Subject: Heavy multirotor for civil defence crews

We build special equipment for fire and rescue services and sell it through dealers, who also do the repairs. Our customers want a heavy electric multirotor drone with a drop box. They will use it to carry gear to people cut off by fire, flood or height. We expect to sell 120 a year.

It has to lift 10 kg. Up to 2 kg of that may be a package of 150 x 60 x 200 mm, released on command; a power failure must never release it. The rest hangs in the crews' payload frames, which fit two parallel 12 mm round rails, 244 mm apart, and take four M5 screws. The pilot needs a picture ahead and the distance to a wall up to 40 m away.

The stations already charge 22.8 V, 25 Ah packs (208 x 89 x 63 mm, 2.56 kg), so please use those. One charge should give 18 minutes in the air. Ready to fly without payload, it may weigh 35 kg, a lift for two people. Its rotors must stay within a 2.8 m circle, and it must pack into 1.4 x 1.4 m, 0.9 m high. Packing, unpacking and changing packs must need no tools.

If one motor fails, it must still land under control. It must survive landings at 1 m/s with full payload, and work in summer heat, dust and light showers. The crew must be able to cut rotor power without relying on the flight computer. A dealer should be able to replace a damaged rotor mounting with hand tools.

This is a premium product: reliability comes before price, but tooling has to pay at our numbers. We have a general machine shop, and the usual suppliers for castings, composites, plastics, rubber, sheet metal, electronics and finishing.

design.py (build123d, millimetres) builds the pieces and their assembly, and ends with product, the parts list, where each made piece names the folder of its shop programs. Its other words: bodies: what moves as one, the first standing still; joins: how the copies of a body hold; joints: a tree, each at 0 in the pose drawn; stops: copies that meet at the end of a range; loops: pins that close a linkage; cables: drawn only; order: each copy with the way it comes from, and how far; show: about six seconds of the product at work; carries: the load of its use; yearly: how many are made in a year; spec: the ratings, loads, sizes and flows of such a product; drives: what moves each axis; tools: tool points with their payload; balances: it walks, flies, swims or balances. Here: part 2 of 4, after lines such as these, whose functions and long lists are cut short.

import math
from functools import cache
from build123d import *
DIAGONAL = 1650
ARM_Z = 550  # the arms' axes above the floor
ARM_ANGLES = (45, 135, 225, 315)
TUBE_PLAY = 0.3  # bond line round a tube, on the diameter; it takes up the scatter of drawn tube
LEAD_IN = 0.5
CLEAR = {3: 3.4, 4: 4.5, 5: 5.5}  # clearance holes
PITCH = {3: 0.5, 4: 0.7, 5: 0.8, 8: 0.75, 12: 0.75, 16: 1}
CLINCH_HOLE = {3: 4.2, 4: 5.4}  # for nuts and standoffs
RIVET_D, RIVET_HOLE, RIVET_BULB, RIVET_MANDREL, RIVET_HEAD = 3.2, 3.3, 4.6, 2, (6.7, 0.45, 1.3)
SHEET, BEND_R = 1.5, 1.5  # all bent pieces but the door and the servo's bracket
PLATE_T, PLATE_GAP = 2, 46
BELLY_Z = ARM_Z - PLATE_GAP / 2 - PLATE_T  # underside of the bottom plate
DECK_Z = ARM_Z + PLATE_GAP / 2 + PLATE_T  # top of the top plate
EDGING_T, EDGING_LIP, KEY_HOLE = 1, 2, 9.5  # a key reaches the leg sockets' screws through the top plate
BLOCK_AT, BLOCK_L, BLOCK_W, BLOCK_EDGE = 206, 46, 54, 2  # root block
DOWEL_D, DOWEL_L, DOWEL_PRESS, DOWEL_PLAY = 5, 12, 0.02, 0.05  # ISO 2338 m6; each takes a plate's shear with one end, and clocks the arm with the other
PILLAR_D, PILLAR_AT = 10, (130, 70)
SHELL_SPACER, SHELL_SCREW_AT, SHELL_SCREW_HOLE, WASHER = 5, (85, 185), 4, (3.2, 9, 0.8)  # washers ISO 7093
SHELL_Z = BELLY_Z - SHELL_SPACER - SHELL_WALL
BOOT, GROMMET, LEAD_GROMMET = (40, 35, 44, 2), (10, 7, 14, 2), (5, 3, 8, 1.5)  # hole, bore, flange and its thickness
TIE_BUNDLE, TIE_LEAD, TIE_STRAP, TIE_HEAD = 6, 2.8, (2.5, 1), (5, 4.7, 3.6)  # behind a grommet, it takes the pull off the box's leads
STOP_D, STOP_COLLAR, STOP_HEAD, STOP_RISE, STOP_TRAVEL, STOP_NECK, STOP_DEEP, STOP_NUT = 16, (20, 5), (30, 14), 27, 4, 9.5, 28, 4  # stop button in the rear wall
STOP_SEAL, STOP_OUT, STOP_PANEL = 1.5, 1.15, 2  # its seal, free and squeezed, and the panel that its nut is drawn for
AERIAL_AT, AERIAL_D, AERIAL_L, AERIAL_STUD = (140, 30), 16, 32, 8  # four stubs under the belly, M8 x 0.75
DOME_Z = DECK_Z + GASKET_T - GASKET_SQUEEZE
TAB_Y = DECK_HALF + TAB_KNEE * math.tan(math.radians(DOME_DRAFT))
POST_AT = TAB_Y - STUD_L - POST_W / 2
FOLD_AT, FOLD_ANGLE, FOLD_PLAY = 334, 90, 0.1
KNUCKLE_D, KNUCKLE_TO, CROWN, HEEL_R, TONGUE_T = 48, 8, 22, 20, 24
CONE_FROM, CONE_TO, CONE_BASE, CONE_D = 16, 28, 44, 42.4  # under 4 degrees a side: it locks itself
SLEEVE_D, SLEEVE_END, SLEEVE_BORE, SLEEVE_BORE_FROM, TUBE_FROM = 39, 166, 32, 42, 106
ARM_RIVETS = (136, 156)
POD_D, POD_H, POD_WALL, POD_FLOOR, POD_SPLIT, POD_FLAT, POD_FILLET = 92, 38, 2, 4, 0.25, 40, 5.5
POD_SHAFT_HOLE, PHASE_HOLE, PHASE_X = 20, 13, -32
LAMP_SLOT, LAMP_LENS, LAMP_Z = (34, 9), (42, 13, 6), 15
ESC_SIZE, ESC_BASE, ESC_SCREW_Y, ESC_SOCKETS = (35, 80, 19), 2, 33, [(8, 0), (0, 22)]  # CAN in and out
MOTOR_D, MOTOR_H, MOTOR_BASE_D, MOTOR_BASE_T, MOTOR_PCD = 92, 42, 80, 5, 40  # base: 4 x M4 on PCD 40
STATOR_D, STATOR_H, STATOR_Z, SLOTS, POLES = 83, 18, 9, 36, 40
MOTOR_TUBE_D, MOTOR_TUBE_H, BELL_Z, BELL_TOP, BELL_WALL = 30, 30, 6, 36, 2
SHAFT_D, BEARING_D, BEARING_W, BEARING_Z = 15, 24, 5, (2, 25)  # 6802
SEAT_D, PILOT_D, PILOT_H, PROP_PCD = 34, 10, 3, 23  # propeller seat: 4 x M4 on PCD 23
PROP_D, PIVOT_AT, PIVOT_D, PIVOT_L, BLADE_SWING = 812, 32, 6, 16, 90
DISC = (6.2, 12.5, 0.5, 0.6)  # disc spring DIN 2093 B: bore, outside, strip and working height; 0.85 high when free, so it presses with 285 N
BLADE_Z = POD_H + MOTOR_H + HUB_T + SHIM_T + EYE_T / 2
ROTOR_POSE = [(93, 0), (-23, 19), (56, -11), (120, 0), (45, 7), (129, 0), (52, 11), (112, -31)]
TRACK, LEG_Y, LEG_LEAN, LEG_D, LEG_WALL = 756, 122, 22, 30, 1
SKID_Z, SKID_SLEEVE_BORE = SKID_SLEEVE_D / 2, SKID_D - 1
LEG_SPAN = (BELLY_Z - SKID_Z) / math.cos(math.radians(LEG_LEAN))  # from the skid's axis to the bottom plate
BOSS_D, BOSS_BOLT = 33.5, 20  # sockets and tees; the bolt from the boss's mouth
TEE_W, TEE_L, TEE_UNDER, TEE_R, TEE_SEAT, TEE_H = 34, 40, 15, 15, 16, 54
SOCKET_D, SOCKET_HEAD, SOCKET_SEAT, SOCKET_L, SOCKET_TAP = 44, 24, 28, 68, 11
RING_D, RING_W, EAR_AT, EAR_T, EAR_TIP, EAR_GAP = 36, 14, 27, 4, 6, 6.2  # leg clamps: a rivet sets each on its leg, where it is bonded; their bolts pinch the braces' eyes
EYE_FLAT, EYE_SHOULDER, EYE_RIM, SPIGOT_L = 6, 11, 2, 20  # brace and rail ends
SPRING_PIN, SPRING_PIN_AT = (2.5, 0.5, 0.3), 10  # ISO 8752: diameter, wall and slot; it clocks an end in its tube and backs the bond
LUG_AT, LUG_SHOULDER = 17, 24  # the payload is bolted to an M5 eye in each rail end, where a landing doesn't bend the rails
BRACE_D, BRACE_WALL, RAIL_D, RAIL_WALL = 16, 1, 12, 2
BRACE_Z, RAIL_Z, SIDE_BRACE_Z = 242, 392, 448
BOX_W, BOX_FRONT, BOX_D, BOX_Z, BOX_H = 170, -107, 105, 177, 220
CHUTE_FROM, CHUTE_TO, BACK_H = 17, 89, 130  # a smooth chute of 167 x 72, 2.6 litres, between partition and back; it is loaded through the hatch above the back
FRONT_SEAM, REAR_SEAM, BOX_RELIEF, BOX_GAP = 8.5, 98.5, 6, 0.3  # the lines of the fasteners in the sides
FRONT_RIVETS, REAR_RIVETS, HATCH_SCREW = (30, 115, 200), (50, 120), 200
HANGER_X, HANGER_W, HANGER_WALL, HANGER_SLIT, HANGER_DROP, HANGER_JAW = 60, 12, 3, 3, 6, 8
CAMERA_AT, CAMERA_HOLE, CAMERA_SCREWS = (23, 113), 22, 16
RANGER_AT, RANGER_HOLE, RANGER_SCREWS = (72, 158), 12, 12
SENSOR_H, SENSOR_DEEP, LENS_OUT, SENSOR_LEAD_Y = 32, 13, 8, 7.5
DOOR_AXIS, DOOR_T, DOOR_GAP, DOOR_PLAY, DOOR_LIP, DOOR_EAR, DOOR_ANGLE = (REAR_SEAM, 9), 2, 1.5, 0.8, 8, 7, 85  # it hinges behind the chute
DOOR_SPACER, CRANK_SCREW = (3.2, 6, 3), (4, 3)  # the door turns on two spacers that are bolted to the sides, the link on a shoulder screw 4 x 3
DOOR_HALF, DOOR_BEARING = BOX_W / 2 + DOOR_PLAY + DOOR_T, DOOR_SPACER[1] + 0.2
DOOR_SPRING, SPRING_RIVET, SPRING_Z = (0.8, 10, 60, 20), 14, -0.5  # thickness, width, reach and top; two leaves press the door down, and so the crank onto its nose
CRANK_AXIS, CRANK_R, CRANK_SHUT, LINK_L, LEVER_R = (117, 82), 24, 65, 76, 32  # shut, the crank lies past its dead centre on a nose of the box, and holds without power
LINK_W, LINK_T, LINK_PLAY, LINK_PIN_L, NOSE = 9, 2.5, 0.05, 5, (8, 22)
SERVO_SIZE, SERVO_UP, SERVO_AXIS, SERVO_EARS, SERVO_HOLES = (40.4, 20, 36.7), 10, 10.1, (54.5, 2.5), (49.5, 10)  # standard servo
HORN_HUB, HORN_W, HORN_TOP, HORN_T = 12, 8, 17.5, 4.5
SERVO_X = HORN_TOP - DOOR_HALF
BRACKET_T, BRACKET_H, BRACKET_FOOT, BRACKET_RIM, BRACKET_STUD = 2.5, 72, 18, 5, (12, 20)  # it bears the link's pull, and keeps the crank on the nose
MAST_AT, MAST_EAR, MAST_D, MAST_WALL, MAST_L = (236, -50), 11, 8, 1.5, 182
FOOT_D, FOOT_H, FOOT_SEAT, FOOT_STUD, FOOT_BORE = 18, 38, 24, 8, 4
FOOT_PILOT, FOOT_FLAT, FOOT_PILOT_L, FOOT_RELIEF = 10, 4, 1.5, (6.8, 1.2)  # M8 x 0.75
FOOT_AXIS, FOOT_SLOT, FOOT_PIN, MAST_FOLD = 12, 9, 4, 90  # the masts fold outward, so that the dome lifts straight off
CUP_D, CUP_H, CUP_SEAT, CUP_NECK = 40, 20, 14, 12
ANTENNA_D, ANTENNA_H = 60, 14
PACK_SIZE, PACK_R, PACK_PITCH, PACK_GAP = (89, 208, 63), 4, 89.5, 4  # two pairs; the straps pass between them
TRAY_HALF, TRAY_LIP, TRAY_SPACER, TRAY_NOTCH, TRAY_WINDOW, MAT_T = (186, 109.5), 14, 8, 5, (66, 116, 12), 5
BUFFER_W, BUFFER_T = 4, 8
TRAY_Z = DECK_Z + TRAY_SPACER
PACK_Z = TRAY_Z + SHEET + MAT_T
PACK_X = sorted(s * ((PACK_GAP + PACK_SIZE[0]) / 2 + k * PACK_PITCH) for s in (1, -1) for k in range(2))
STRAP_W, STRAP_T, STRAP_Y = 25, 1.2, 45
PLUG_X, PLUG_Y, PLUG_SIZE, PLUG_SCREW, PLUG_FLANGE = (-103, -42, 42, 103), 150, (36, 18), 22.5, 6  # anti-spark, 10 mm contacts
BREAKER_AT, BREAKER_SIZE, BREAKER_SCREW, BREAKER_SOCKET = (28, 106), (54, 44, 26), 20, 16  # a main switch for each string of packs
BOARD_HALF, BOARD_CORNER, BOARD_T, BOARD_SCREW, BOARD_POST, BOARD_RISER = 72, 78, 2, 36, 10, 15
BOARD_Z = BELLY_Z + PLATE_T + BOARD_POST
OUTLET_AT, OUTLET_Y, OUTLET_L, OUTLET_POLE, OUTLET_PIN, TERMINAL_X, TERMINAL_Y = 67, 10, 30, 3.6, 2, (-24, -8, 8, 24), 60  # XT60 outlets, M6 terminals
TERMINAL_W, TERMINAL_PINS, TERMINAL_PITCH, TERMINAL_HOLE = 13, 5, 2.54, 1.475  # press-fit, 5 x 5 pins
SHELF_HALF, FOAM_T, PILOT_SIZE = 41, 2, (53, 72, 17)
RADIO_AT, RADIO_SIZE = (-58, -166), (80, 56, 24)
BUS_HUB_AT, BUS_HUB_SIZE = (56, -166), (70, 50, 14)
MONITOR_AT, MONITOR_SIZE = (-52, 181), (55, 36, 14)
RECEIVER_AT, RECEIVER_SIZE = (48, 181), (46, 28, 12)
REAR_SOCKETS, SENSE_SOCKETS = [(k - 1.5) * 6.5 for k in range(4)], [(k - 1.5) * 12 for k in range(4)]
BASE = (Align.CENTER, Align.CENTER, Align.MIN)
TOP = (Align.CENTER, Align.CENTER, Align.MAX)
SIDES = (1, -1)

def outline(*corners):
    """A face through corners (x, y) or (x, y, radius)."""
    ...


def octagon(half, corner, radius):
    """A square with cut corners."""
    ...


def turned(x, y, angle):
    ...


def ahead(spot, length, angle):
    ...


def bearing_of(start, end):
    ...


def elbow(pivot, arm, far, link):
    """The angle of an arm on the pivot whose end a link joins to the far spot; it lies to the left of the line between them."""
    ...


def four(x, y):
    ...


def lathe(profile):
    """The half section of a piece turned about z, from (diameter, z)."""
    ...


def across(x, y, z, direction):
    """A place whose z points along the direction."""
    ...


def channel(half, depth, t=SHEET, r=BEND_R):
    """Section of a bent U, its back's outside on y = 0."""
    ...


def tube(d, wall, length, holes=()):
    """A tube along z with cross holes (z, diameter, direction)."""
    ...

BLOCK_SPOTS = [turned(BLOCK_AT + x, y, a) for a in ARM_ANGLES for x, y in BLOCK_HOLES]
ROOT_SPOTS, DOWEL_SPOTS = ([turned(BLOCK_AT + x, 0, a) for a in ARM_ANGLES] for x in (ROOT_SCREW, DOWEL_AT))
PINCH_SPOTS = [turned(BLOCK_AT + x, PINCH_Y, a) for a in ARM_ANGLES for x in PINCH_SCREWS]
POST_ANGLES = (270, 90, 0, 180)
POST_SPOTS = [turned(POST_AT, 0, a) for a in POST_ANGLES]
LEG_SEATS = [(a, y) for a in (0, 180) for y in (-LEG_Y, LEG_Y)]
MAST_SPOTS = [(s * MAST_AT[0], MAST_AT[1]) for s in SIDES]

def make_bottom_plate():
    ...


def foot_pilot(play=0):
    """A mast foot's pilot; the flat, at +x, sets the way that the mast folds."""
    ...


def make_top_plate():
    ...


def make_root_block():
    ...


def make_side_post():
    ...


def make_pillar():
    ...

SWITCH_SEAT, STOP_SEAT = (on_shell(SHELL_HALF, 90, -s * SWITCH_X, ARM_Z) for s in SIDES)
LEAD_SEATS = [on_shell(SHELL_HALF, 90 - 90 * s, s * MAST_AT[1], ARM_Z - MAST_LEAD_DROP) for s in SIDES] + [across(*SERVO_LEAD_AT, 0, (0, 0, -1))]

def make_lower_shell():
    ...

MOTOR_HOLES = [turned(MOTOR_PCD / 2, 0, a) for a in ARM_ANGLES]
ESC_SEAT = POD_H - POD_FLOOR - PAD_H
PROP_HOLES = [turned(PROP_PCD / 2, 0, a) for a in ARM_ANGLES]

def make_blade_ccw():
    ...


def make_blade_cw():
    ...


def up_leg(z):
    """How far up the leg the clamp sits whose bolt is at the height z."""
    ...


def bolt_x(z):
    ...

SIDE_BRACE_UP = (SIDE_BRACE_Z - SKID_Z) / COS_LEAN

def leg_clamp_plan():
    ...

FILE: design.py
def make_leg_clamp():
    plan = leg_clamp_plan()
    with BuildPart() as clamp:
        with BuildSketch():
            add(plan)
            Circle((LEG_D + TUBE_PLAY) / 2, mode=Mode.SUBTRACT)
            Rectangle(EAR_AT + EAR_TIP, EAR_GAP, align=(Align.MAX, Align.CENTER), mode=Mode.SUBTRACT)
        extrude(amount=RING_W / 2, both=True)
        with Locations(across(-EAR_AT, 0, 0, (0, 1, 0))):
            Cylinder(CLEAR[4] / 2, RING_D, mode=Mode.SUBTRACT)
        with Locations(across(0, 0, 0, (0, 1, 0))):
            Cylinder(RIVET_HOLE / 2, RING_D, align=BASE, mode=Mode.SUBTRACT)
    return clamp.part


BRACE_END, RAIL_END = (BRACE_D, BRACE_WALL, EYE_SHOULDER), (RAIL_D, RAIL_WALL, LUG_SHOULDER)  # the tube, and where the flats end
BRACE_SEAT, RAIL_SEAT = EYE_SHOULDER + EYE_RIM, LUG_SHOULDER + EYE_RIM
BRACE_END_HOLES, RAIL_END_HOLES = [(0, CLEAR[4]), (BRACE_SEAT + SPRING_PIN_AT, SPRING_PIN[0])], [(0, CLEAR[4]), (LUG_AT, CLEAR[5]), (RAIL_SEAT + SPRING_PIN_AT, SPRING_PIN[0])]


def end_profile(d, wall, shoulder):
    """A tube's end fitting, from its eye's tip to its spigot; the bolt is at z = 0."""
    spigot, seat = d - 2 * wall - TUBE_PLAY, shoulder + EYE_RIM
    return [(d - 4, -EAR_TIP), (d, 2 - EAR_TIP), (d, seat), (spigot, seat), (spigot, seat + SPIGOT_L - LEAD_IN), (spigot - 2 * LEAD_IN, seat + SPIGOT_L)]


def tube_end(d, wall, shoulder, holes):
    profile = end_profile(d, wall, shoulder)
    with BuildPart() as end:
        revolve(lathe([(0, profile[0][1]), *profile, (0, profile[-1][1])]), Axis.Z)
        with Locations(*[(0, s * (EYE_FLAT + d) / 2, shoulder) for s in SIDES]):
            Box(2 * d, d, 2 * shoulder, align=TOP, mode=Mode.SUBTRACT)
        for z, size in holes:
            with Locations(across(0, 0, z, (0, 1, 0))):
                Cylinder(size / 2, d, mode=Mode.SUBTRACT)
    return end.part


def make_brace_end():
    return tube_end(*BRACE_END, BRACE_END_HOLES)


def make_rail_end():
    return tube_end(*RAIL_END, RAIL_END_HOLES)


BRACE_L, RAIL_L, SIDE_BRACE_L = 2 * (bolt_x(BRACE_Z) - BRACE_SEAT), 2 * (bolt_x(RAIL_Z) - RAIL_SEAT), 2 * (LEG_Y - EAR_AT - BRACE_SEAT)


def pin_holes(length):
    return [(z, SPRING_PIN[0], (0, 1, 0)) for z in (SPRING_PIN_AT, length - SPRING_PIN_AT)]


def make_cross_brace():
    return tube(BRACE_D, BRACE_WALL, BRACE_L, pin_holes(BRACE_L))


def make_side_brace():
    return tube(BRACE_D, BRACE_WALL, SIDE_BRACE_L, pin_holes(SIDE_BRACE_L))


def make_payload_rail():
    return tube(RAIL_D, RAIL_WALL, RAIL_L, pin_holes(RAIL_L))


# ======== Box; its origin is the middle of the front's lower edge
HANGER_REACH = LEG_Y + BOX_FRONT
HANGER_SPOTS = [(s * HANGER_X, z - d / 2 - HANGER_DROP - BOX_Z) for d, z in ((BRACE_D, BRACE_Z), (RAIL_D, RAIL_Z)) for s in SIDES]
CAMERA_SPOTS = [(CAMERA_AT[0] + s * CAMERA_SCREWS, CAMERA_AT[1]) for s in SIDES] + [(RANGER_AT[0], RANGER_AT[1] + s * RANGER_SCREWS) for s in SIDES]
FRONT_HOLES = [(HANGER_SPOTS, CLINCH_HOLE[4]), (CAMERA_SPOTS, CLEAR[3]), ([CAMERA_AT], CAMERA_HOLE), ([RANGER_AT], RANGER_HOLE)]
BOX_RIVETS = [(FRONT_SEAM, z) for z in FRONT_RIVETS] + [(REAR_SEAM, z) for z in REAR_RIVETS]
SIDE_HOLES = [(BOX_RIVETS + [(FRONT_SEAM, SPRING_RIVET)], RIVET_HOLE), ([DOOR_AXIS], CLEAR[3]), ([(REAR_SEAM, HATCH_SCREW)], CLEAR[4])]
INNER_HALF, BEND_OUT = BOX_W / 2 - SHEET, BEND_R + SHEET
NECK_HALF = INNER_HALF - BEND_OUT - 1  # of the bends at the top of partition and hatch
FRONT_FLANGE, REAR_FLANGE = CHUTE_FROM - BEND_OUT - 0.5, BOX_D - CHUTE_TO
CRANK_PIN = ahead(CRANK_AXIS, CRANK_R, CRANK_SHUT)
LEVER_SHUT = elbow(DOOR_AXIS, LEVER_R, CRANK_PIN, LINK_L)
LEVER_PIN = ahead(DOOR_AXIS, LEVER_R, LEVER_SHUT)
CRANK_TRAVEL = CRANK_SHUT - elbow(CRANK_AXIS, CRANK_R, ahead(DOOR_AXIS, LEVER_R, LEVER_SHUT + DOOR_ANGLE), LINK_L)


def side_plan(start, high):
    """A side or a rear flange; its corner is round, so that the door passes it."""
    return outline((start, 0), (BOX_D, 0, BOX_D - REAR_SEAM), (BOX_D, high), (start, high))


def nose_plan():
    """On the left side; the shut crank lies against its tip."""
    tip = [ahead(ahead(CRANK_AXIS, r, CRANK_SHUT), HORN_W / 2, CRANK_SHUT + 90) for r in (CRANK_R - NOSE[0], CRANK_R)]
    middle = (tip[0][1] + tip[1][1]) / 2
    return outline((BOX_D, middle - NOSE[1] / 2), *tip, (BOX_D, middle + NOSE[1] / 2))


def along_x(spots):
    return [across(0, y, z, (1, 0, 0)) for y, z in spots]


def make_box_shell():
    with BuildPart() as shell:
        extrude(channel(BOX_W / 2, BOX_D), BOX_H)
        extrude(Plane.YZ * side_plan(0, BOX_H), BOX_W, both=True, mode=Mode.INTERSECT)
        extrude(Plane.YZ.offset(-BOX_W / 2) * nose_plan(), SHEET)
        for spots, d in FRONT_HOLES:
            with Locations(*[across(x, 0, z, (0, 1, 0)) for x, z in spots]):
                Cylinder(d / 2, 4 * SHEET, mode=Mode.SUBTRACT)
        for spots, d in SIDE_HOLES:
            with Locations(*along_x(spots)):
                Cylinder(d / 2, BOX_W, mode=Mode.SUBTRACT)
    return shell.part


def top_bend(low, high, y):
    """Section of a wall whose rear lies at y, bent forward at the top."""
    return outline((y, low), (y, high, BEND_OUT), (y - BOX_RELIEF, high), (y - BOX_RELIEF, high - SHEET), (y - SHEET, high - SHEET, BEND_R), (y - SHEET, low))


ROOF_SPOTS = [(x, SENSOR_LEAD_Y) for x in (CAMERA_AT[0], RANGER_AT[0])]


def roof_plan():
    half, front, back = INNER_HALF - BOX_GAP, SHEET + BOX_GAP, CHUTE_FROM - BOX_RELIEF
    return outline((-half, front, BEND_OUT), (half, front, BEND_OUT), (half, back), (-half, back))


def make_box_partition():
    """It shuts camera, rangefinder, nuts and leads off from the chute."""
    with BuildPart() as partition:
        extrude(Pos(0, CHUTE_FROM) * Rot(0, 0, 180) * channel(INNER_HALF, FRONT_FLANGE), BOX_H - BOX_RELIEF)
        extrude(Plane.YZ * top_bend(0, BOX_H, CHUTE_FROM), NECK_HALF, both=True)
        extrude(Pos(0, 0, BOX_H - SHEET) * roof_plan(), SHEET)
        with Locations(*[(x, y, BOX_H) for x, y in ROOF_SPOTS]):
            Cylinder(LEAD_GROMMET[0] / 2, SHEET, align=TOP, mode=Mode.SUBTRACT)
        with Locations(*along_x((FRONT_SEAM, z) for z in (SPRING_RIVET, *FRONT_RIVETS))):
            Cylinder(RIVET_HOLE / 2, BOX_W, mode=Mode.SUBTRACT)
    return partition.part


SERVO_MIDDLE = SERVO_AXIS - SERVO_SIZE[0] / 2
BRACKET_AT = (SERVO_X, CHUTE_TO + SHEET, CRANK_AXIS[1] + SERVO_MIDDLE)
BRACKET_SPOTS = [(SERVO_X + BRACKET_STUD[0], BRACKET_AT[2] + s * BRACKET_STUD[1]) for s in SIDES]
BACK_HOLES = [([(REAR_SEAM, z) for z in REAR_RIVETS], RIVET_HOLE), ([DOOR_AXIS], CLEAR[3])]


def make_box_back():
    """Its flanges point away from the chute, and the heads of the bracket's studs lie flush."""
    with BuildPart() as back:
        extrude(Pos(0, CHUTE_TO) * channel(INNER_HALF, REAR_FLANGE), BACK_H)
        extrude(Plane.YZ * side_plan(CHUTE_TO, BACK_H), BOX_W, both=True, mode=Mode.INTERSECT)
        for spots, d in BACK_HOLES:
            with Locations(*along_x(spots)):
                Cylinder(d / 2, BOX_W, mode=Mode.SUBTRACT)
        with Locations(*[across(x, CHUTE_TO, z, (0, 1, 0)) for x, z in BRACKET_SPOTS]):
            Cylinder(3 / 2, 4 * SHEET, mode=Mode.SUBTRACT)
    return back.part


HATCH_FROM, LID_FROM, LID_TO = BACK_H + BOX_GAP, CHUTE_FROM - BEND_OUT - 1, CHUTE_TO + SHEET - BOX_RELIEF


def lid_plan():
    return outline((-BOX_W / 2, LID_FROM, BEND_OUT), (BOX_W / 2, LID_FROM, BEND_OUT), (BOX_W / 2, LID_TO), (-BOX_W / 2, LID_TO))


def make_box_hatch():
    """The upper back and the lid, which lies on the sides; two thumb screws hold it."""
    with BuildPart() as hatch:
        extrude(Pos(0, CHUTE_TO, HATCH_FROM) * channel(INNER_HALF, REAR_FLANGE), BOX_H - BOX_RELIEF - HATCH_FROM)
        extrude(Plane.YZ * top_bend(HATCH_FROM, BOX_H + SHEET, CHUTE_TO + SHEET), NECK_HALF, both=True)
        extrude(Pos(0, 0, BOX_H) * lid_plan(), SHEET)
        with Locations(*along_x([(REAR_SEAM, HATCH_SCREW)])):
            Cylinder(CLINCH_HOLE[4] / 2, BOX_W, mode=Mode.SUBTRACT)
    return hatch.part


DOOR_Z = -DOOR_GAP - DOOR_T  # its underside


def cheek_plan(side):
    """A cheek of the door; the left one rises to the link's pin."""
    ear = DOOR_AXIS[1] + DOOR_EAR
    peak = [(LEVER_PIN[0] + s * DOOR_EAR, LEVER_PIN[1] + DOOR_EAR, DOOR_EAR - 1) for s in SIDES] if side < 0 else [(REAR_SEAM - DOOR_EAR, ear)]
    return outline((0, DOOR_Z), (BOX_D, DOOR_Z), (BOX_D, ear, DOOR_EAR - 1), *peak, (REAR_SEAM - LEVER_R, DOOR_LIP), (0, DOOR_LIP, DOOR_EAR - 1))


def make_box_door():
    """The whole floor; its cheeks lap the sides."""
    with BuildPart() as door:
        for s in SIDES:
            extrude(Plane.YZ * cheek_plan(s), s * DOOR_HALF)
        extrude(Plane.XZ * Pos(0, DOOR_Z) * channel(DOOR_HALF, BACK_H, DOOR_T, DOOR_T), -BOX_D, mode=Mode.INTERSECT)
        with Locations(*along_x([DOOR_AXIS])):
            Cylinder(DOOR_BEARING / 2, 2 * DOOR_HALF, mode=Mode.SUBTRACT)
        with Locations(*along_x([LEVER_PIN])):
            Cylinder(CLINCH_HOLE[3] / 2, DOOR_HALF, align=TOP, mode=Mode.SUBTRACT)
    return door.part


def make_door_spring():
    """The right one, drawn as squeezed when the crank passes its dead centre; free, its tip hangs 8.5 mm lower, and it presses on the shut door with 5 N."""
    (t, wide, reach, high), x = DOOR_SPRING, INNER_HALF - SHEET
    with BuildPart() as spring:
        extrude(Plane.XZ * outline((x, high), (x - t, high), (x - t, SPRING_Z + t, 2), (x - reach, SPRING_Z + t), (x - reach, SPRING_Z), (x, SPRING_Z, 2 + t)), wide / 2, both=True)
        with Locations(across(x, 0, SPRING_RIVET, (1, 0, 0))):
            Cylinder(RIVET_HOLE / 2, 4 * t, mode=Mode.SUBTRACT)
    return spring.part


LINK_HOLES = [(0, CLINCH_HOLE[3] + LINK_PLAY), (LINK_L, CRANK_SCREW[0] + LINK_PLAY)]  # reamed, for the door's pin and the crank's


def link_plan():
    return Pos(LINK_L / 2, 0) * SlotCenterToCenter(LINK_L, LINK_W)


def make_door_link():
    plan = link_plan()
    with BuildPart() as link:
        extrude(plan, LINK_T)
        for x, d in LINK_HOLES:
            with Locations((x, 0)):
                Hole(d / 2)
    return link.part


SERVO_SPOTS = [(SERVO_MIDDLE + x, y) for x, y in four(SERVO_HOLES[0] / 2, SERVO_HOLES[1] / 2)]
BRACKET_L = CRANK_AXIS[0] - BRACKET_AT[1]  # from the back to the crank's axis
BRACKET_REACH = BRACKET_L + SERVO_SIZE[1] / 2 + BRACKET_RIM


def bracket_web():
    with BuildSketch() as web:
        add(outline((0, -BRACKET_H / 2), (BRACKET_REACH, -BRACKET_H / 2, BRACKET_RIM), (BRACKET_REACH, BRACKET_H / 2, BRACKET_RIM), (0, BRACKET_H / 2)))
        with Locations((BRACKET_L, 0)):
            Rectangle(SERVO_SIZE[1] + 0.6, SERVO_SIZE[0] + 0.6, mode=Mode.SUBTRACT)
            with GridLocations(SERVO_HOLES[1], SERVO_HOLES[0], 2, 2):
                Circle(CLEAR[3] / 2, mode=Mode.SUBTRACT)
    return web.sketch


def make_servo_bracket():
    """The bend's outer corner is the origin: the foot runs along +x, the web along +y."""
    web = bracket_web()
    with BuildPart() as bracket:
        extrude(outline((BRACKET_FOOT, 0), (0, 0, 2 * BRACKET_T), (0, BRACKET_REACH), (BRACKET_T, BRACKET_REACH), (BRACKET_T, BRACKET_T, BRACKET_T), (BRACKET_FOOT, BRACKET_T)), BRACKET_H / 2, both=True)
        extrude(Plane.YZ * web, BRACKET_FOOT, mode=Mode.INTERSECT)
        with Locations(*[across(BRACKET_STUD[0], 0, s * BRACKET_STUD[1], (0, 1, 0)) for s in SIDES]):
            Cylinder(CLEAR[3] / 2, 4 * BRACKET_T, mode=Mode.SUBTRACT)
    return bracket.part


def hanger_plan(d):
    """A slit clamp round a tube at the origin; its back, at +x, lies on the box."""
    front, low = -d / 2 - HANGER_WALL, -d / 2 - 2 * HANGER_DROP
    return outline((-HANGER_JAW, low, 2), (HANGER_REACH, low), (HANGER_REACH, 0), (d / 4, -front, 4), (front, -front, d / 2 + 1), (front, 0, 4), (-HANGER_JAW, -d / 2 - 1, 5))


def hanger(d):
    with BuildPart() as part:
        with BuildSketch():
            add(hanger_plan(d))
            Circle(d / 2, mode=Mode.SUBTRACT)
            Rectangle(HANGER_SLIT, 2 * d + HANGER_DROP, align=(Align.CENTER, Align.MAX), mode=Mode.SUBTRACT)
        extrude(amount=HANGER_W / 2, both=True)
        with Locations(across(0, -d / 2 - HANGER_DROP, 0, (1, 0, 0))):
            Cylinder(CLEAR[4] / 2, 2 * HANGER_REACH, mode=Mode.SUBTRACT)
    return part.part


def make_brace_hanger():
    return hanger(BRACE_D)


def make_rail_hanger():
    return hanger(RAIL_D)


# ======== Masts
CUP_PROFILE = [(CUP_NECK, 0), (CUP_NECK, CUP_H - 8), (CUP_D, CUP_H - 2), (CUP_D, CUP_H)]


def make_mast():
    return tube(MAST_D, MAST_WALL, MAST_L)


def make_antenna_seat():
    with BuildPart() as seat:
        revolve(lathe(CUP_PROFILE + [(MAST_D - 2 * MAST_WALL, CUP_H), (MAST_D - 2 * MAST_WALL, CUP_SEAT), (MAST_D + TUBE_PLAY, CUP_SEAT), (MAST_D + TUBE_PLAY, 0)]), Axis.Z)
    return seat.part


# ======== Trays and board
def tray_openings(screw_hole=CLEAR[4]):
    with BuildSketch() as openings:
        with Locations(*[(x, 0) for x in PACK_X]):
            RectangleRounded(*TRAY_WINDOW)
        with Locations(*[(0, s * STRAP_Y) for s in SIDES]):
            SlotCenterToCenter(STRAP_W, PACK_GAP, rotation=90)
        with Locations(*four(*PILLAR_AT)):
            Circle(screw_hole / 2)
    return openings.sketch


def make_battery_tray():
    (half_x, half_y), flat, openings = TRAY_HALF, [h - TRAY_NOTCH for h in TRAY_HALF], tray_openings()
    with BuildPart() as tray:
        extrude(Plane.XZ * channel(half_x, TRAY_LIP), flat[1], both=True)
        extrude(Plane.YZ * channel(half_y, TRAY_LIP), flat[0], both=True)
        extrude(openings, SHEET, mode=Mode.SUBTRACT)
    return tray.part


def make_battery_mat():
    """It keeps the packs off the heads of the tray's screws, which stay within reach."""
    openings = tray_openings(KEY_HOLE)
    with BuildPart() as mat:
        with BuildSketch():
            RectangleRounded(*(2 * (h - SHEET - BEND_R) for h in TRAY_HALF), 5)
            add(openings, mode=Mode.SUBTRACT)
        extrude(amount=MAT_T)
    return mat.part


def make_battery_buffer():
    """It lines the tray's lips, and takes up the scatter of the packs' sizes."""
    with BuildPart() as buffer:
        with BuildSketch():
            RectangleRounded(*(2 * (h - SHEET) for h in TRAY_HALF), BUFFER_W + 0.5)
            RectangleRounded(*(2 * (h - SHEET - BUFFER_W) for h in TRAY_HALF), 0.5, mode=Mode.SUBTRACT)
        extrude(amount=BUFFER_T)
    return buffer.part


def make_controller_tray():
    with BuildPart() as tray:
        with BuildSketch():
            RectangleRounded(2 * SHELF_HALF, 2 * SHELF_HALF, SHELF_HALF - BOARD_SCREW)
            with Locations(*four(BOARD_SCREW, BOARD_SCREW)):
                Circle(CLEAR[3] / 2, mode=Mode.SUBTRACT)
        extrude(amount=SHEET)
    return tray.part


def make_controller_pad():
    with BuildPart() as pad:
        with BuildSketch():
            RectangleRounded(PILOT_SIZE[0] - 3, PILOT_SIZE[1] - 4, 3)
        extrude(amount=FOAM_T)
    return pad.part


def make_distribution_board():
    with BuildPart() as board:
        extrude(octagon(BOARD_HALF, BOARD_CORNER, 0), BOARD_T)
        with Locations(*four(BOARD_SCREW, BOARD_SCREW)):
            Hole(3.2 / 2)
        with Locations(*[turned(OUTLET_AT - OUTLET_PIN, y, a) for a in ARM_ANGLES for y in (s * OUTLET_Y + j * OUTLET_POLE for s in SIDES for j in SIDES)]):
            Hole(2.7 / 2)
        with Locations(*[(x, TERMINAL_Y) for x in TERMINAL_X]), GridLocations(TERMINAL_PITCH, TERMINAL_PITCH, TERMINAL_PINS, TERMINAL_PINS):
            Hole(TERMINAL_HOLE / 2)
    return board.part


# ======== Bought units
def make_motor_base():
    with BuildPart() as base:
        with BuildSketch():
            Circle(MOTOR_BASE_D / 2)
            with PolarLocations(-PHASE_X, 4):
                SlotOverall(1.5 * PHASE_HOLE, PHASE_HOLE, rotation=90, mode=Mode.SUBTRACT)  # for the leads; the air comes in under the bell's rim
            with Locations(*MOTOR_HOLES):
                Circle(4 / 2, mode=Mode.SUBTRACT)
        extrude(amount=MOTOR_BASE_T + 1)
        Cylinder(MOTOR_TUBE_D / 2, MOTOR_TUBE_H, align=BASE)
        Hole(BEARING_D / 2 - 1.5)
        with Locations((0, 0, BEARING_Z[0] + BEARING_W - MOTOR_TUBE_H), (0, 0, BEARING_Z[1])):
            Cylinder(BEARING_D / 2, MOTOR_TUBE_H, align=BASE, mode=Mode.SUBTRACT)
    return base.part


def make_motor_stator():
    with BuildPart() as stator:
        with Locations((0, 0, STATOR_Z + STATOR_H / 2)):
            Cylinder(STATOR_D / 2, STATOR_H)
            Cylinder(STATOR_D / 2 - 2, STATOR_H + 4)  # the coils' heads
            Cylinder(MOTOR_TUBE_D / 2, MOTOR_H, mode=Mode.SUBTRACT)
            with PolarLocations(STATOR_D / 2, SLOTS):
                Box(22, 1.2, MOTOR_H, mode=Mode.SUBTRACT)
    return stator.part


def make_motor_bearing():
    with BuildPart() as bearing:
        revolve(lathe([(SHAFT_D + 0.04, 0), (BEARING_D, 0), (BEARING_D, BEARING_W), (SHAFT_D + 0.04, BEARING_W)]), Axis.Z)
    return bearing.part


def make_motor_bell():
    ring, roof = MOTOR_D - 2 * BELL_WALL, BELL_TOP - 3
    with BuildPart() as bell:
        revolve(lathe([(0, 0.5), (SHAFT_D + 3, 0.5), (SHAFT_D + 3, BEARING_Z[0] - 0.1), (SHAFT_D, BEARING_Z[0] - 0.1), (SHAFT_D, MOTOR_TUBE_H + 0.1), (SHAFT_D + 3, MOTOR_TUBE_H + 0.1), (SHAFT_D + 3, roof - 1),
                       (ring, roof - 1), (ring, BELL_Z), (MOTOR_D, BELL_Z), (MOTOR_D, roof), (ring - 2, BELL_TOP), (SEAT_D, BELL_TOP), (SEAT_D, MOTOR_H), (PILOT_D - 0.04, MOTOR_H),
                       (PILOT_D - 0.04, MOTOR_H + PILOT_H), (0, MOTOR_H + PILOT_H)]), Axis.Z)
        with BuildSketch(Plane.XY.offset(roof - 1)):
            with PolarLocations(MOTOR_D / 3, 6):
                RectangleRounded(16, 18, 4)  # the fan's windows
        extrude(amount=MOTOR_H, mode=Mode.SUBTRACT)
        with Locations(*[(x, y, MOTOR_H) for x, y in PROP_HOLES]):
            Cylinder(4 / 2, 9.6, align=TOP, mode=Mode.SUBTRACT)
    return bell.part


def make_motor_magnets():
    with BuildPart() as magnets:
        with BuildSketch(Plane.XY.offset(STATOR_Z)):
            Circle(MOTOR_D / 2 - BELL_WALL)
            Circle(STATOR_D / 2 + 0.4, mode=Mode.SUBTRACT)
            with PolarLocations(STATOR_D / 2 + 0.8, POLES):
                Rectangle(2.4, 1.4, mode=Mode.SUBTRACT)
        extrude(amount=STATOR_H)
    return magnets.part


def make_speed_controller():
    with BuildPart() as esc:
        with BuildSketch():
            RectangleRounded(*ESC_SIZE[:2], 5)
        extrude(amount=ESC_SIZE[2])
        with Locations(*[(0, s * ESC_SCREW_Y, ESC_BASE) for s in SIDES]):
            Cylinder(4, ESC_SIZE[2], align=BASE, mode=Mode.SUBTRACT)
            Hole(CLEAR[3] / 2)
        with Locations(*[(x, -y, ESC_SIZE[2]) for x, y in ESC_SOCKETS]):
            Box(6, 9, 8, mode=Mode.SUBTRACT)
    return esc.part


def make_navigation_lamp():
    with BuildPart() as lamp:
        with BuildSketch():
            SlotOverall(*LAMP_LENS[:2])
        extrude(amount=LAMP_LENS[2])
        fillet(lamp.faces().sort_by(Axis.Z)[-1].edges(), 3)
        with BuildSketch():
            SlotOverall(LAMP_SLOT[0] - 0.2, LAMP_SLOT[1] - 0.2)
        extrude(amount=-8)
    return lamp.part


def module(size, sockets=()):
    """A cased board; its sockets are (x, y, width along x, width along y)."""
    with BuildPart() as case:
        with BuildSketch():
            RectangleRounded(size[0], size[1], 3)
        extrude(amount=size[2])
        chamfer(case.faces().sort_by(Axis.Z)[-1].edges(), 1)
        for x, y, wide, deep in sockets:
            with Locations((x, y, size[2] / 2)):
                Box(wide, deep, 5, mode=Mode.SUBTRACT)
    return case.part


def make_flight_controller():
    return module(PILOT_SIZE, [(x, s * PILOT_SIZE[1] / 2, 10, 6) for x in (-15, 0, 15) for s in SIDES] + [(s * PILOT_SIZE[0] / 2, 0, 6, 56) for s in SIDES])


def make_video_radio():
    case = module(RADIO_SIZE, [(x, RADIO_SIZE[1] / 2, 12, 6) for x in (-14, 0, 25)])
    with BuildPart() as radio:
        add(case)
        with BuildSketch(Plane.XY.offset(RADIO_SIZE[2])):  # the fan's grille
            Circle(19)
            Circle(7, mode=Mode.SUBTRACT)
            with PolarLocations(0, 3, angular_range=180):
                Rectangle(40, 2, mode=Mode.SUBTRACT)
        extrude(amount=-6, mode=Mode.SUBTRACT)
    return radio.part


def make_bus_hub():
    return module(BUS_HUB_SIZE, [(x, BUS_HUB_SIZE[1] / 2, 10, 6) for x in (-24, -8, 8, 24)])


def make_power_module():
    case = module(MONITOR_SIZE, [(MONITOR_SIZE[0] / 2, y, 6, 5.5) for y in REAR_SOCKETS])
    with BuildPart() as monitor:
        add(case)
        with Locations(*[(x, 0, MONITOR_SIZE[2]) for x in SENSE_SOCKETS]):  # for the packs' balance plugs
            Box(5, 22, 6, mode=Mode.SUBTRACT)
    return monitor.part


def make_receiver():
    return module(RECEIVER_SIZE, [(-RECEIVER_SIZE[0] / 2, y, 6, 5.5) for y in REAR_SOCKETS] + [(RECEIVER_SIZE[0] / 2, 0, 6, 5.5)])


def make_main_switch():
    case = module(BREAKER_SIZE, [(s * BREAKER_SOCKET, BREAKER_SIZE[1] / 2, 10, 6) for s in SIDES])
    with BuildPart() as switch:
        add(case)
        with Locations(*[(s * BREAKER_SCREW, 0) for s in SIDES]):
            Cylinder(3 / 2, 6, align=BASE, mode=Mode.SUBTRACT)
    return switch.part


def make_link_aerial():
    """It stands out along +z from the shell's floor."""
    with BuildPart() as aerial:
        revolve(lathe([(0, -AERIAL_STUD), (8, -AERIAL_STUD), (8, 0), (AERIAL_D, 0), (AERIAL_D, 3), (0.7 * AERIAL_D, 6), (0.6 * AERIAL_D, AERIAL_L, 3), (0, AERIAL_L)]), Axis.Z)
    return aerial.part


FOOT_THREAD_TO, FOOT_HEEL = -FOOT_PILOT_L - FOOT_RELIEF[1], FOOT_D / 2


def make_mast_foot():
    """The fixed half of a folding mount: a stud, and two cheeks about the hinge."""
    pilot = foot_pilot()
    with BuildPart() as foot:
        Cylinder(FOOT_D / 2, FOOT_AXIS + FOOT_HEEL, align=BASE)
        with BuildSketch(Plane.XZ):
            SlotOverall(2 * (FOOT_AXIS + FOOT_HEEL), FOOT_D + 0.2, rotation=90)
        extrude(amount=FOOT_D, both=True, mode=Mode.INTERSECT)
        extrude(pilot, -FOOT_PILOT_L)
        revolve(lathe([(0, -FOOT_STUD), (8 - 2 * LEAD_IN, -FOOT_STUD), (8, LEAD_IN - FOOT_STUD), (8, FOOT_THREAD_TO), (FOOT_RELIEF[0], FOOT_THREAD_TO), (FOOT_RELIEF[0], 0), (0, 0)]), Axis.Z)
        Hole(FOOT_BORE / 2)
        with Locations((0, 0, FOOT_AXIS - FOOT_HEEL - FOLD_PLAY / 2)):
            Box(2 * FOOT_D, FOOT_SLOT + FOLD_PLAY, FOOT_H, align=BASE, mode=Mode.SUBTRACT)
        with Locations(across(0, 0, FOOT_AXIS, (0, 1, 0))):
            Cylinder((FOOT_PIN + FOLD_PLAY) / 2, FOOT_D, mode=Mode.SUBTRACT)
    return foot.part


def make_mast_socket():
    """The folding half: its heel stops it upright, its flank laid flat; the lead bends in its slot."""
    low, high, half = FOOT_AXIS - FOOT_HEEL, FOOT_AXIS + FOOT_HEEL + 1, CUP_NECK / 2
    with BuildPart() as socket:
        extrude(Plane.XZ * outline((-half, low), (FOOT_HEEL, low, FOOT_HEEL), (FOOT_HEEL, high - 3), (half, high), (-half, high)), FOOT_SLOT / 2, both=True)
        with Locations(across(0, 0, FOOT_AXIS, (0, 1, 0))):
            Cylinder(FOOT_PIN / 2, FOOT_D - 1)
        revolve(lathe([(0, high), (CUP_NECK, high), (CUP_NECK, FOOT_H), (MAST_D + TUBE_PLAY, FOOT_H), (MAST_D + TUBE_PLAY, FOOT_SEAT), (0, FOOT_SEAT)]), Axis.Z)
        Hole(FOOT_BORE / 2)
        with Locations((-FOOT_BORE / 2 - 0.5, 0, high - 1)):
            Box(FOOT_D, FOOT_BORE + 0.4, FOOT_H, align=(Align.MIN, Align.CENTER, Align.MAX), mode=Mode.SUBTRACT)
    return socket.part


def make_battery_pack():
    with BuildPart() as pack:
        Box(*PACK_SIZE, align=BASE)
        fillet(pack.edges().filter_by(Axis.Y), PACK_R)
    return pack.part


def make_battery_strap():
    """Round the right pair of packs and the tray, so that it pulls on a corner of each pack."""
    inner, side, top = PACK_GAP / 2, PACK_X[-1] + PACK_SIZE[0] / 2, PACK_Z + PACK_SIZE[2] - TRAY_Z
    loop = lambda t: outline((inner - t, -t, t), (TRAY_HALF[0] + t, -t, BEND_R + SHEET + t), (TRAY_HALF[0] + t, TRAY_LIP), (side + t, top + t, PACK_R + t), (inner - t, top + t, PACK_R + t))
    with BuildPart() as strap:
        with BuildSketch(Plane.XZ):
            add(loop(STRAP_T))
            add(loop(0), mode=Mode.SUBTRACT)
        extrude(amount=STRAP_W / 2, both=True)
    return strap.part


def make_battery_connector():
    """Socket and plug, mated; the flange's top is z = 0."""
    with BuildPart() as connector:
        with BuildSketch(Plane.XY.offset(-14)):
            RectangleRounded(*PLUG_SIZE, 2)
        extrude(amount=40)
        with BuildSketch():
            RectangleRounded(2 * PLUG_SCREW + 8, PLUG_SIZE[1] + 3, 3)
            with Locations(*[(s * PLUG_SCREW, 0) for s in SIDES]):
                Circle(3 / 2, mode=Mode.SUBTRACT)
        extrude(amount=-PLUG_FLANGE)
    return connector.part


def make_motor_outlet():
    """Socket and plug, mated, lying along x."""
    with BuildPart() as outlet:
        with BuildSketch(Plane.YZ):
            add(outline((-8, 0), (8, 0), (8, 8, 3), (-8, 8, 1)))
        extrude(amount=OUTLET_L)
        with Locations(*[(-OUTLET_PIN, s * OUTLET_POLE, 4) for s in SIDES]):  # its two angled pins
            Box(2 * OUTLET_PIN + 1, 3, 2)
            Cylinder(2.5 / 2, 7, align=TOP)
    return outlet.part


def make_main_terminal():
    with BuildPart() as terminal:
        Box(TERMINAL_W, TERMINAL_W, 8, align=BASE)
        with GridLocations(TERMINAL_PITCH, TERMINAL_PITCH, TERMINAL_PINS, TERMINAL_PINS):
            Cylinder(1.5 / 2, 3.5, align=TOP)  # square pins, 1.6 over the corners, which cut into the plating
        Cylinder(6, 10, align=BASE)  # the lug
        Cylinder(5, 16, align=BASE)  # its screw
    return terminal.part

def make_antenna():
    with BuildPart() as antenna:
        revolve(lathe([(0, 0), (CUP_D + 6, 0), (ANTENNA_D, 4), (ANTENNA_D, ANTENNA_H - 3, 4), (ANTENNA_D / 2, ANTENNA_H), (0, ANTENNA_H)]), Axis.Z)
    return antenna.part


def sensor(wide, lens, spots):
    """A flat case behind z = 0, its lens reaching through the wall."""
    with BuildPart() as case:
        with BuildSketch():
            RectangleRounded(wide, SENSOR_H, 3)
        extrude(amount=-SENSOR_DEEP)
        Cylinder(lens / 2 - 0.3, SHEET + LENS_OUT, align=BASE)
        chamfer(case.faces().sort_by(Axis.Z)[-1].edges(), 1)
        with Locations(*spots):
            Cylinder(3 / 2, 8, align=TOP, mode=Mode.SUBTRACT)
    return case.part


def make_camera():
    return sensor(40, CAMERA_HOLE, [(s * CAMERA_SCREWS, 0) for s in SIDES])


def make_rangefinder():
    return sensor(18, RANGER_HOLE, [(0, s * RANGER_SCREWS) for s in SIDES])


def make_servo_case():
    with BuildPart() as case:
        with Locations((SERVO_MIDDLE, 0, SERVO_UP)):
            Box(*SERVO_SIZE, align=TOP)
        with BuildSketch():
            with Locations((SERVO_MIDDLE, 0)):
                RectangleRounded(SERVO_EARS[0], SERVO_SIZE[1], 1.6)
            with Locations(*SERVO_SPOTS):
                Circle(CLEAR[3] / 2, mode=Mode.SUBTRACT)
        extrude(amount=SERVO_EARS[1])
        Cylinder(6.5, SERVO_UP + 1.6, align=BASE)
        with Locations((0, 0, SERVO_UP - 2)):
            Cylinder(3, SERVO_UP, align=BASE, mode=Mode.SUBTRACT)
    return case.part


def make_servo_horn():
    with BuildPart() as horn:
        with BuildSketch(Plane.XY.offset(HORN_TOP)):
            Circle(HORN_HUB / 2)
            with Locations((CRANK_R / 2, 0)):
                SlotCenterToCenter(CRANK_R, HORN_W)
        extrude(amount=-HORN_T)
        with Locations((0, 0, SERVO_UP - 1.9)):
            Cylinder(5.9 / 2, HORN_TOP - SERVO_UP, align=BASE)  # the splined shaft
        with Locations((CRANK_R, 0)):
            Hole(3 / 2)
    return horn.part


def make_arming_button():
    with BuildPart() as button:
        revolve(lathe([(0, -16), (12, -16), (12, 0), (14, 0), (14, 1), (12, 1.6), (9, 1.6), (9, 3), (0, 3)]), Axis.Z)
    return button.part


STOP_STEM, STOP_BLOCK, STOP_TABS, STOP_TAB = 0.82 * STOP_D, (8.5, 17.8), (8.8, 13.3), (2.8, 0.5, 6)


def make_stop_body():
    (collar, high), bore, deep = STOP_COLLAR, STOP_STEM + 0.3, STOP_TRAVEL + 1
    with BuildPart() as body:
        revolve(lathe([(0, -STOP_NECK), (STOP_D, -STOP_NECK), (STOP_D, 0), (collar, 0), (collar, high, 1.2), (bore, high), (bore, high - deep), (0, high - deep)]), Axis.Z)
    return body.part


def make_stop_head():
    (d, high), foot = STOP_HEAD, STOP_COLLAR[1] - 1
    with BuildPart() as head:
        revolve(lathe([(0, foot), (STOP_STEM, foot), (STOP_STEM, STOP_RISE - high), (d, STOP_RISE - high, 1.5), (d, STOP_RISE, high / 2), (0, STOP_RISE)]), Axis.Z)
    return head.part


def make_stop_nut():
    with BuildPart() as fixing:
        with BuildSketch(Plane.XY.offset(-STOP_PANEL)):
            Circle(STOP_COLLAR[0] / 2)
            Circle(STOP_D / 2, mode=Mode.SUBTRACT)
            with PolarLocations(STOP_COLLAR[0] / 2, 12):
                Circle(1, mode=Mode.SUBTRACT)
        extrude(amount=-STOP_NUT)
    return fixing.part


def make_stop_contacts():
    """A coupling, two contact blocks and their solder tabs."""
    coupling, (wide, long), (pitch, row) = 6, STOP_BLOCK, STOP_TABS
    with BuildPart() as contacts:
        with BuildSketch(Plane.XY.offset(-STOP_NECK)):
            RectangleRounded(STOP_COLLAR[0], STOP_COLLAR[0], 2)
        extrude(amount=-coupling)
        with Locations((0, 0, -STOP_DEEP)):
            with GridLocations(pitch, 0, 2, 1):
                Box(wide, long, STOP_DEEP - STOP_NECK - coupling, align=BASE)
            with GridLocations(pitch, row, 2, 2):
                Box(*STOP_TAB, align=TOP)
    return contacts.part


def edging(length, width, radius):
    """A U-section strip laid round a slot; the plate's underside is z = 0."""
    grown = lambda by: (length + 2 * by, width + 2 * by, radius + by)
    with BuildPart() as strip:
        for z, high, by in ((-EDGING_T, EDGING_T, EDGING_LIP), (0, PLATE_T, 0), (PLATE_T, EDGING_T, EDGING_LIP)):
            with BuildSketch(Plane.XY.offset(z)):
                RectangleRounded(*grown(by))
                RectangleRounded(*grown(-EDGING_T), mode=Mode.SUBTRACT)
            extrude(amount=high)
    return strip.part


def cable_tie(bundle):
    """Drawn tight round leads that run along y, its tail cut off."""
    r, (wide, thick) = bundle / 2, TIE_STRAP
    with BuildPart() as tie:
        with Locations((-r - thick / 2, 0, -r - TIE_HEAD[2] / 2)):
            Box(*TIE_HEAD)
            fillet(tie.edges().filter_by(Axis.Z), TIE_HEAD[0] / 5)
            fillet(tie.faces().sort_by(Axis.Z)[0].edges(), thick / 3)
            Box(2 * thick, wide + 0.6, TIE_HEAD[2], mode=Mode.SUBTRACT)
            Box(thick, wide, TIE_HEAD[2])
        with BuildSketch(Plane.XZ):
            for size, mode in ((r + thick, Mode.ADD), (r, Mode.SUBTRACT)):
                Circle(size, mode=mode)
                Rectangle(size, size, align=Align.MAX, mode=mode)
        extrude(amount=wide / 2, both=True)
    return tie.part


# ======== Standard parts
def screw(d, length, head, key):
    """The shank points to -z; head is its half section from the underside's rim up."""
    with BuildPart() as part:
        revolve(lathe([(0, -length), (0.77 * d, -length), (d, 0.12 * d - length), (d, 0), *head, (0, head[-1][1])]), Axis.Z)
        with BuildSketch(Plane.XY.offset(head[-1][1])):
            RegularPolygon(key / 2, 6, major_radius=False)
        extrude(amount=-0.55 * head[-1][1], mode=Mode.SUBTRACT)
    return part.part


@cache
def cap_screw(d, length):  # ISO 4762
    head = {3: 5.5, 4: 7, 5: 8.5}[d]
    return screw(d, length, [(head, 0), (head, 0.9 * d), (0.9 * head, d)], {3: 2.5, 4: 3, 5: 4}[d])


@cache
def button_screw(d, length):  # ISO 7380
    return screw(d, length, [(1.9 * d, 0), (1.9 * d, 0.08 * d), (1.72 * d, 0.22 * d), (0.8 * d, 0.55 * d)], {3: 2, 4: 2.5}[d])


def nut(d, flats, high, ring=0):
    with BuildPart() as part:
        with BuildSketch():
            RegularPolygon(flats / 2, 6, major_radius=False)
        extrude(amount=high)
        if ring:
            Cylinder(0.47 * flats, ring, align=BASE)
        Hole(d / 2)
    return part.part


@cache
def locknut(d):  # ISO 10511
    return nut(d, *{3: (5.5, 2.4, 4), 4: (7, 3.2, 5), 5: (8, 4.7, 6.2)}[d])


def ring(bore, outside, high):
    return tube(outside, (outside - bore) / 2, high)


def clinch_nut(d):
    body, high = {3: (6.3, 1.5), 4: (7.9, 2)}[d]
    with BuildPart() as part:
        revolve(lathe([(d, -0.9), (CLINCH_HOLE[d], -0.9), (CLINCH_HOLE[d], 0), (body, 0), (body, high), (d, high)]), Axis.Z)
    return part.part


def standoff(d, flats, length, stud, deep):
    """The hexagon stands on z = 0, and the stud points to -z."""
    pitch, edge = PITCH[d], 0.08 * flats
    with BuildPart() as part:
        revolve(lathe([(0, -stud), (d - 1.2 * pitch, -stud), (d, 0.6 * pitch - stud), (d, -1.5 * pitch), (d - 1.3 * pitch, -1.5 * pitch), (d - 1.3 * pitch, 0), (1.18 * flats - 2 * edge, 0), (1.18 * flats, edge),
                       (1.18 * flats, length - edge), (1.18 * flats - 2 * edge, length), (d, length), (d, length - deep), (0, length - deep)]), Axis.Z)
        with BuildSketch():
            RegularPolygon(flats / 2, 6, major_radius=False, rotation=30)
        extrude(amount=length + stud, both=True, mode=Mode.INTERSECT)
    return part.part


def make_board_post():
    flats = 5.5
    with BuildPart() as post:
        Cylinder(0.59 * flats, BOARD_POST, align=BASE)
        chamfer(post.edges().filter_by(GeomType.CIRCLE), 0.08 * flats)
        with BuildSketch():
            RegularPolygon(flats / 2, 6, major_radius=False, rotation=30)
        extrude(amount=BOARD_POST, mode=Mode.INTERSECT)
        Hole(3 / 2)
    return post.part


def shoulder_screw(d, length, m, neck, tail, head, high):
    """The shoulder's end lies on z = 0, and the thread points to -z."""
    root, top = m - 1.6 * PITCH[m], length + high
    with BuildPart() as part:
        revolve(lathe([(0, -tail), (m - 1.2 * PITCH[m], -tail), (m, 0.6 * PITCH[m] - tail), (m, -neck), (root, -neck), (root, 0), (0.94 * d, 0), (d, 0.03 * d), (d, length - 1), (0.94 * d, length - 1), (0.94 * d, length),
                       (head, length), (head, top - 0.04 * head), (0.92 * head, top), (0, top)]), Axis.Z)
        with BuildSketch(Plane.XY.offset(top)):
            RegularPolygon(d / 4, 6, major_radius=False)
        extrude(amount=-high / 2, mode=Mode.SUBTRACT)
    return part.part


def blind_rivet(grip):
    """As set, with its mandrel broken off; the outer sheet's face lies on z = 0."""
    (head, rim, crown), tail = RIVET_HEAD, -grip - RIVET_D
    with BuildPart() as part:
        revolve(lathe([(0, tail - 1.2), (RIVET_MANDREL, tail - 1.2), (RIVET_D, tail), (RIVET_BULB, -grip - 1.3), (RIVET_BULB - 0.2, -grip - 0.3), (RIVET_D, -grip), (RIVET_D, 0), (head, 0), (head, rim),
                       (0.64 * head, 0.85 * crown), (RIVET_MANDREL, crown), (RIVET_MANDREL, rim), (0, rim)]), Axis.Z)
    return part.part


def make_disc_spring():
    """As squeezed; its inner edge stands on the blade's bush."""
    bore, outside, strip, high = DISC
    with BuildPart() as disc:
        revolve(lathe([(bore, 0), (outside, high - strip), (outside, high), (bore, strip)]), Axis.Z)
    return disc.part


def dowel(d, length):
    with BuildPart() as pin:
        Cylinder(d / 2, length, align=BASE)
        chamfer(pin.edges().filter_by(GeomType.CIRCLE), d / 10)
    return pin.part


def spring_pin(length):
    """As driven in; its middle is the origin."""
    d, wall, slot = SPRING_PIN
    with BuildPart() as pin:
        Cylinder(d / 2, length)
        chamfer(pin.edges().filter_by(GeomType.CIRCLE), wall / 2)
        Hole(d / 2 - wall)
        Box(slot, d, length, align=(Align.CENTER, Align.MAX, Align.CENTER), mode=Mode.SUBTRACT)
    return pin.part


def flush_stud(d, length):
    with BuildPart() as stud:
        Cylinder(d / 2, length, align=BASE)
        chamfer(stud.faces().sort_by(Axis.Z)[-1].edges(), 0.12 * d)
    return stud.part


def o_ring(bore, cord):
    with BuildPart() as part:
        Torus((bore + cord) / 2, cord / 2)
    return part.part


def make_thumb_screw():
    with BuildPart() as part:
        revolve(lathe([(0, -8), (4, -8), (4, 0), (16, 0), (16, 3), (15, 3.5), (0, 3.5)]), Axis.Z)
        with PolarLocations(8, 24):
            Box(0.6, 0.6, 8, rotation=(0, 0, 45), mode=Mode.SUBTRACT)
    return part.part


# ======== Places
OVER, ALONG_X = Rot(180, 0, 0), Rot(0, 90, 0)
ARMS = [Pos(0, 0, ARM_Z) * Rot(0, 0, a) for a in ARM_ANGLES]
FOLDS = [arm * Pos(FOLD_AT, 0, 0) for arm in ARMS]
ARM_RIVET_SEATS = [fold * across(x, s * SLEEVE_D / 2, 0, (0, s, 0)) for fold in FOLDS for s in SIDES for x in ARM_RIVETS]
PIN_SEATS = [fold * Rot(flip, 0, 0) * Pos(0, 0, CROWN) for fold in FOLDS for flip in (0, 180)]
COLLARS = [fold * Pos(CONE_FROM, 0, 0) * ALONG_X for fold in FOLDS]
PODS = [arm * Pos(DIAGONAL / 2, 0, 0) * Rot(flip, 0, 0) for arm in ARMS for flip in (0, 180)]
MOTORS = [pod * Pos(0, 0, POD_H) for pod in PODS]
SPINDLES = [Pos(pod.position) * Rot(0, 0, angle) for pod, (angle, lag) in zip(PODS, ROTOR_POSE)]
BELLS = [spindle * Rot(180 * (k % 2), 0, 0) * Pos(0, 0, POD_H) for k, spindle in enumerate(SPINDLES)]
HUBS = [bell * Pos(0, 0, MOTOR_H) for bell in BELLS]
PIVOTS = [hub * Pos(s * PIVOT_AT, 0, 0) for hub in HUBS for s in SIDES]
BLADE_LAGS = [s * lag for angle, lag in ROTOR_POSE for s in SIDES]
BLADES = [SPINDLES[k // 2] * Rot(0, 0, 180 * (k % 2)) * Pos(PIVOT_AT, 0, SIDES[k // 2 % 2] * BLADE_Z) * Rot(0, 0, lag) for k, lag in enumerate(BLADE_LAGS)]
ESCS = [pod * Pos(0, 0, ESC_SEAT) * OVER for pod in PODS]
LEGS = [Rot(0, 0, a) * Pos(TRACK / 2, y, SKID_Z) * Rot(0, -LEG_LEAN, 0) for a, y in LEG_SEATS]
SKIDS = [leg * Pos(0, LEG_Y, 0) * Rot(90, 0, 0) for leg in LEGS[::2]]
LEG_CLAMPS = [leg * at for leg, (a, y) in zip(LEGS, LEG_SEATS) for at in (Pos(0, 0, SIDE_BRACE_UP) * Rot(0, 0, math.copysign(90, y)), Pos(0, 0, up_leg(RAIL_Z)), Pos(0, 0, up_leg(BRACE_Z)))]
CLAMP_RIVETS = [clamp * across(0, RING_D / 2, 0, (0, 1, 0)) for clamp in LEG_CLAMPS]
CROSS_BRACES, RAILS = ([Pos(0, y, z) * ALONG_X for y in (-LEG_Y, LEG_Y)] for z in (BRACE_Z, RAIL_Z))
SIDE_BRACES = [leg * Pos(0, LEG_Y, SIDE_BRACE_UP) * Rot(90, 0, 90) for leg in LEGS[::2]]
LEG_BOLTS = [leg * Pos(0, 0, z) * Rot(0, 0, math.copysign(90, y)) * ALONG_X for leg, (a, y) in zip(LEGS, LEG_SEATS) for z in (LEG_SPAN - SOCKET_L + BOSS_BOLT, TEE_H - BOSS_BOLT)]
CLAMP_BOLTS = [clamp * Pos(-EAR_AT, 0, 0) * Rot(-90 * math.copysign(1, LEG_SEATS[k // 3][1] if k % 3 else -LEG_SEATS[k // 3][1]), 0, 0) for k, clamp in enumerate(LEG_CLAMPS)]
SHELL, DOME, BOX = Pos(0, 0, SHELL_Z), Pos(0, 0, DOME_Z), Pos(0, BOX_FRONT, BOX_Z)
LEAD_GROMMETS = [SHELL * seat for seat in LEAD_SEATS] + [BOX * Pos(x, y, BOX_H) for x, y in ROOF_SPOTS]
SERVO = BOX * Plane((SERVO_X, *CRANK_AXIS), x_dir=(0, 0, 1), z_dir=(-1, 0, 0)).location
CRANK = SERVO * Rot(0, 0, 90 - CRANK_SHUT)
LEVER = BOX * Plane((DOOR_T - DOOR_HALF, *LEVER_PIN), x_dir=(0, *turned(1, 0, bearing_of(LEVER_PIN, CRANK_PIN))), z_dir=(-1, 0, 0)).location
FEET = [Pos(*spot, DECK_Z) * Rot(0, 0, 90 - 90 * s) for spot, s in zip(MAST_SPOTS, SIDES)]
STOP = SHELL * STOP_SEAT * Pos(0, 0, STOP_OUT)
STUDS = [Pos(0, 0, ARM_Z) * Rot(0, 0, a) * Pos(TAB_Y, 0, 0) * ALONG_X for a in POST_ANGLES[:2]]
OUTLETS = [Pos(0, 0, BOARD_Z + BOARD_T) * Rot(0, 0, a) * Pos(OUTLET_AT, s * OUTLET_Y, 0) for a in ARM_ANGLES for s in SIDES]
MAST_TOP = DECK_Z + FOOT_SEAT + MAST_L - CUP_SEAT


def on_front(x, z, depth=0):
    """A place on the box's front, its z pointing out."""
    return BOX * Pos(x, depth, z) * Rot(90, 0, 0)


def on_sides(spots, depth=0):
    """Places on the box's right side, then on its left, their z pointing out."""
    return [BOX * across(s * (BOX_W / 2 - depth), y, z, (s, 0, 0)) for s in SIDES for y, z in spots]


def ends_of(tubes, length, out):
    return [place * Rot(0, flip, 0) * Pos(0, 0, -length / 2 - out) for place in tubes for flip in (0, 180)]


def hung(z):
    return [Plane((s * HANGER_X, -LEG_Y, z), x_dir=(0, 1, 0), z_dir=(1, 0, 0)).location for s in SIDES]


def each(places, piece, shift=Location()):
    return [place * shift * piece for place in places]


def at(spots, z, turn=Location()):
    return [Pos(x, y, z) * turn for x, y in spots]


def up(z):
    return Pos(0, 0, z)


BRACE_ENDS, RAIL_ENDS = ends_of(CROSS_BRACES, BRACE_L, BRACE_SEAT) + ends_of(SIDE_BRACES, SIDE_BRACE_L, BRACE_SEAT), ends_of(RAILS, RAIL_L, RAIL_SEAT)
BRACE_PINS, RAIL_PINS = ([end * across(0, 0, seat + SPRING_PIN_AT, (0, 1, 0)) for end in ends] for ends, seat in ((BRACE_ENDS, BRACE_SEAT), (RAIL_ENDS, RAIL_SEAT)))

if __name__ == "__main__":
    blade_ccw, blade_cw = make_blade_ccw(), make_blade_cw()
    frame_spots, board_spots = BLOCK_SPOTS + POST_SPOTS, four(BOARD_SCREW, BOARD_SCREW)
    studs = [BOX * across(x, CHUTE_TO, z, (0, 1, 0)) for x, z in BRACKET_SPOTS]
    ear = EAR_GAP / 2 + EAR_T
    assembly = Compound(children=[
        up(BELLY_Z) * make_bottom_plate(),  # Bottom plate-1
        up(DECK_Z - PLATE_T) * make_top_plate(),  # Top plate-1
        *each(ARMS, make_root_block(), Pos(BLOCK_AT, 0, 0)),  # Root block
        *each([place for spot in DOWEL_SPOTS for place in at([spot], DECK_Z, OVER) + at([spot], BELLY_Z)], dowel(DOWEL_D, DOWEL_L)),  # Root dowel
        *each([up(ARM_Z) * Rot(0, 0, a) for a in POST_ANGLES], make_side_post(), Pos(POST_AT, 0, 0)),  # Side post
        *each(at(four(*PILLAR_AT), BELLY_Z + PLATE_T), make_pillar()),  # Pillar
        *each(at(frame_spots + four(*PILLAR_AT), BELLY_Z, OVER), button_screw(4, 10)),  # Lower frame screw
        *each(at(frame_spots, DECK_Z), button_screw(4, 10)),  # Upper frame screw
        *each(at(ROOT_SPOTS, DECK_Z), cap_screw(4, 12)),  # Root screw
        *each(at(PINCH_SPOTS, DECK_Z - PLATE_T), cap_screw(4, 35)),  # Pinch screw

        SHELL * make_lower_shell(),  # Lower shell-1
        *each(at(four(*SHELL_SCREW_AT), BELLY_Z + PLATE_T), clinch_nut(3)),  # Shell nut
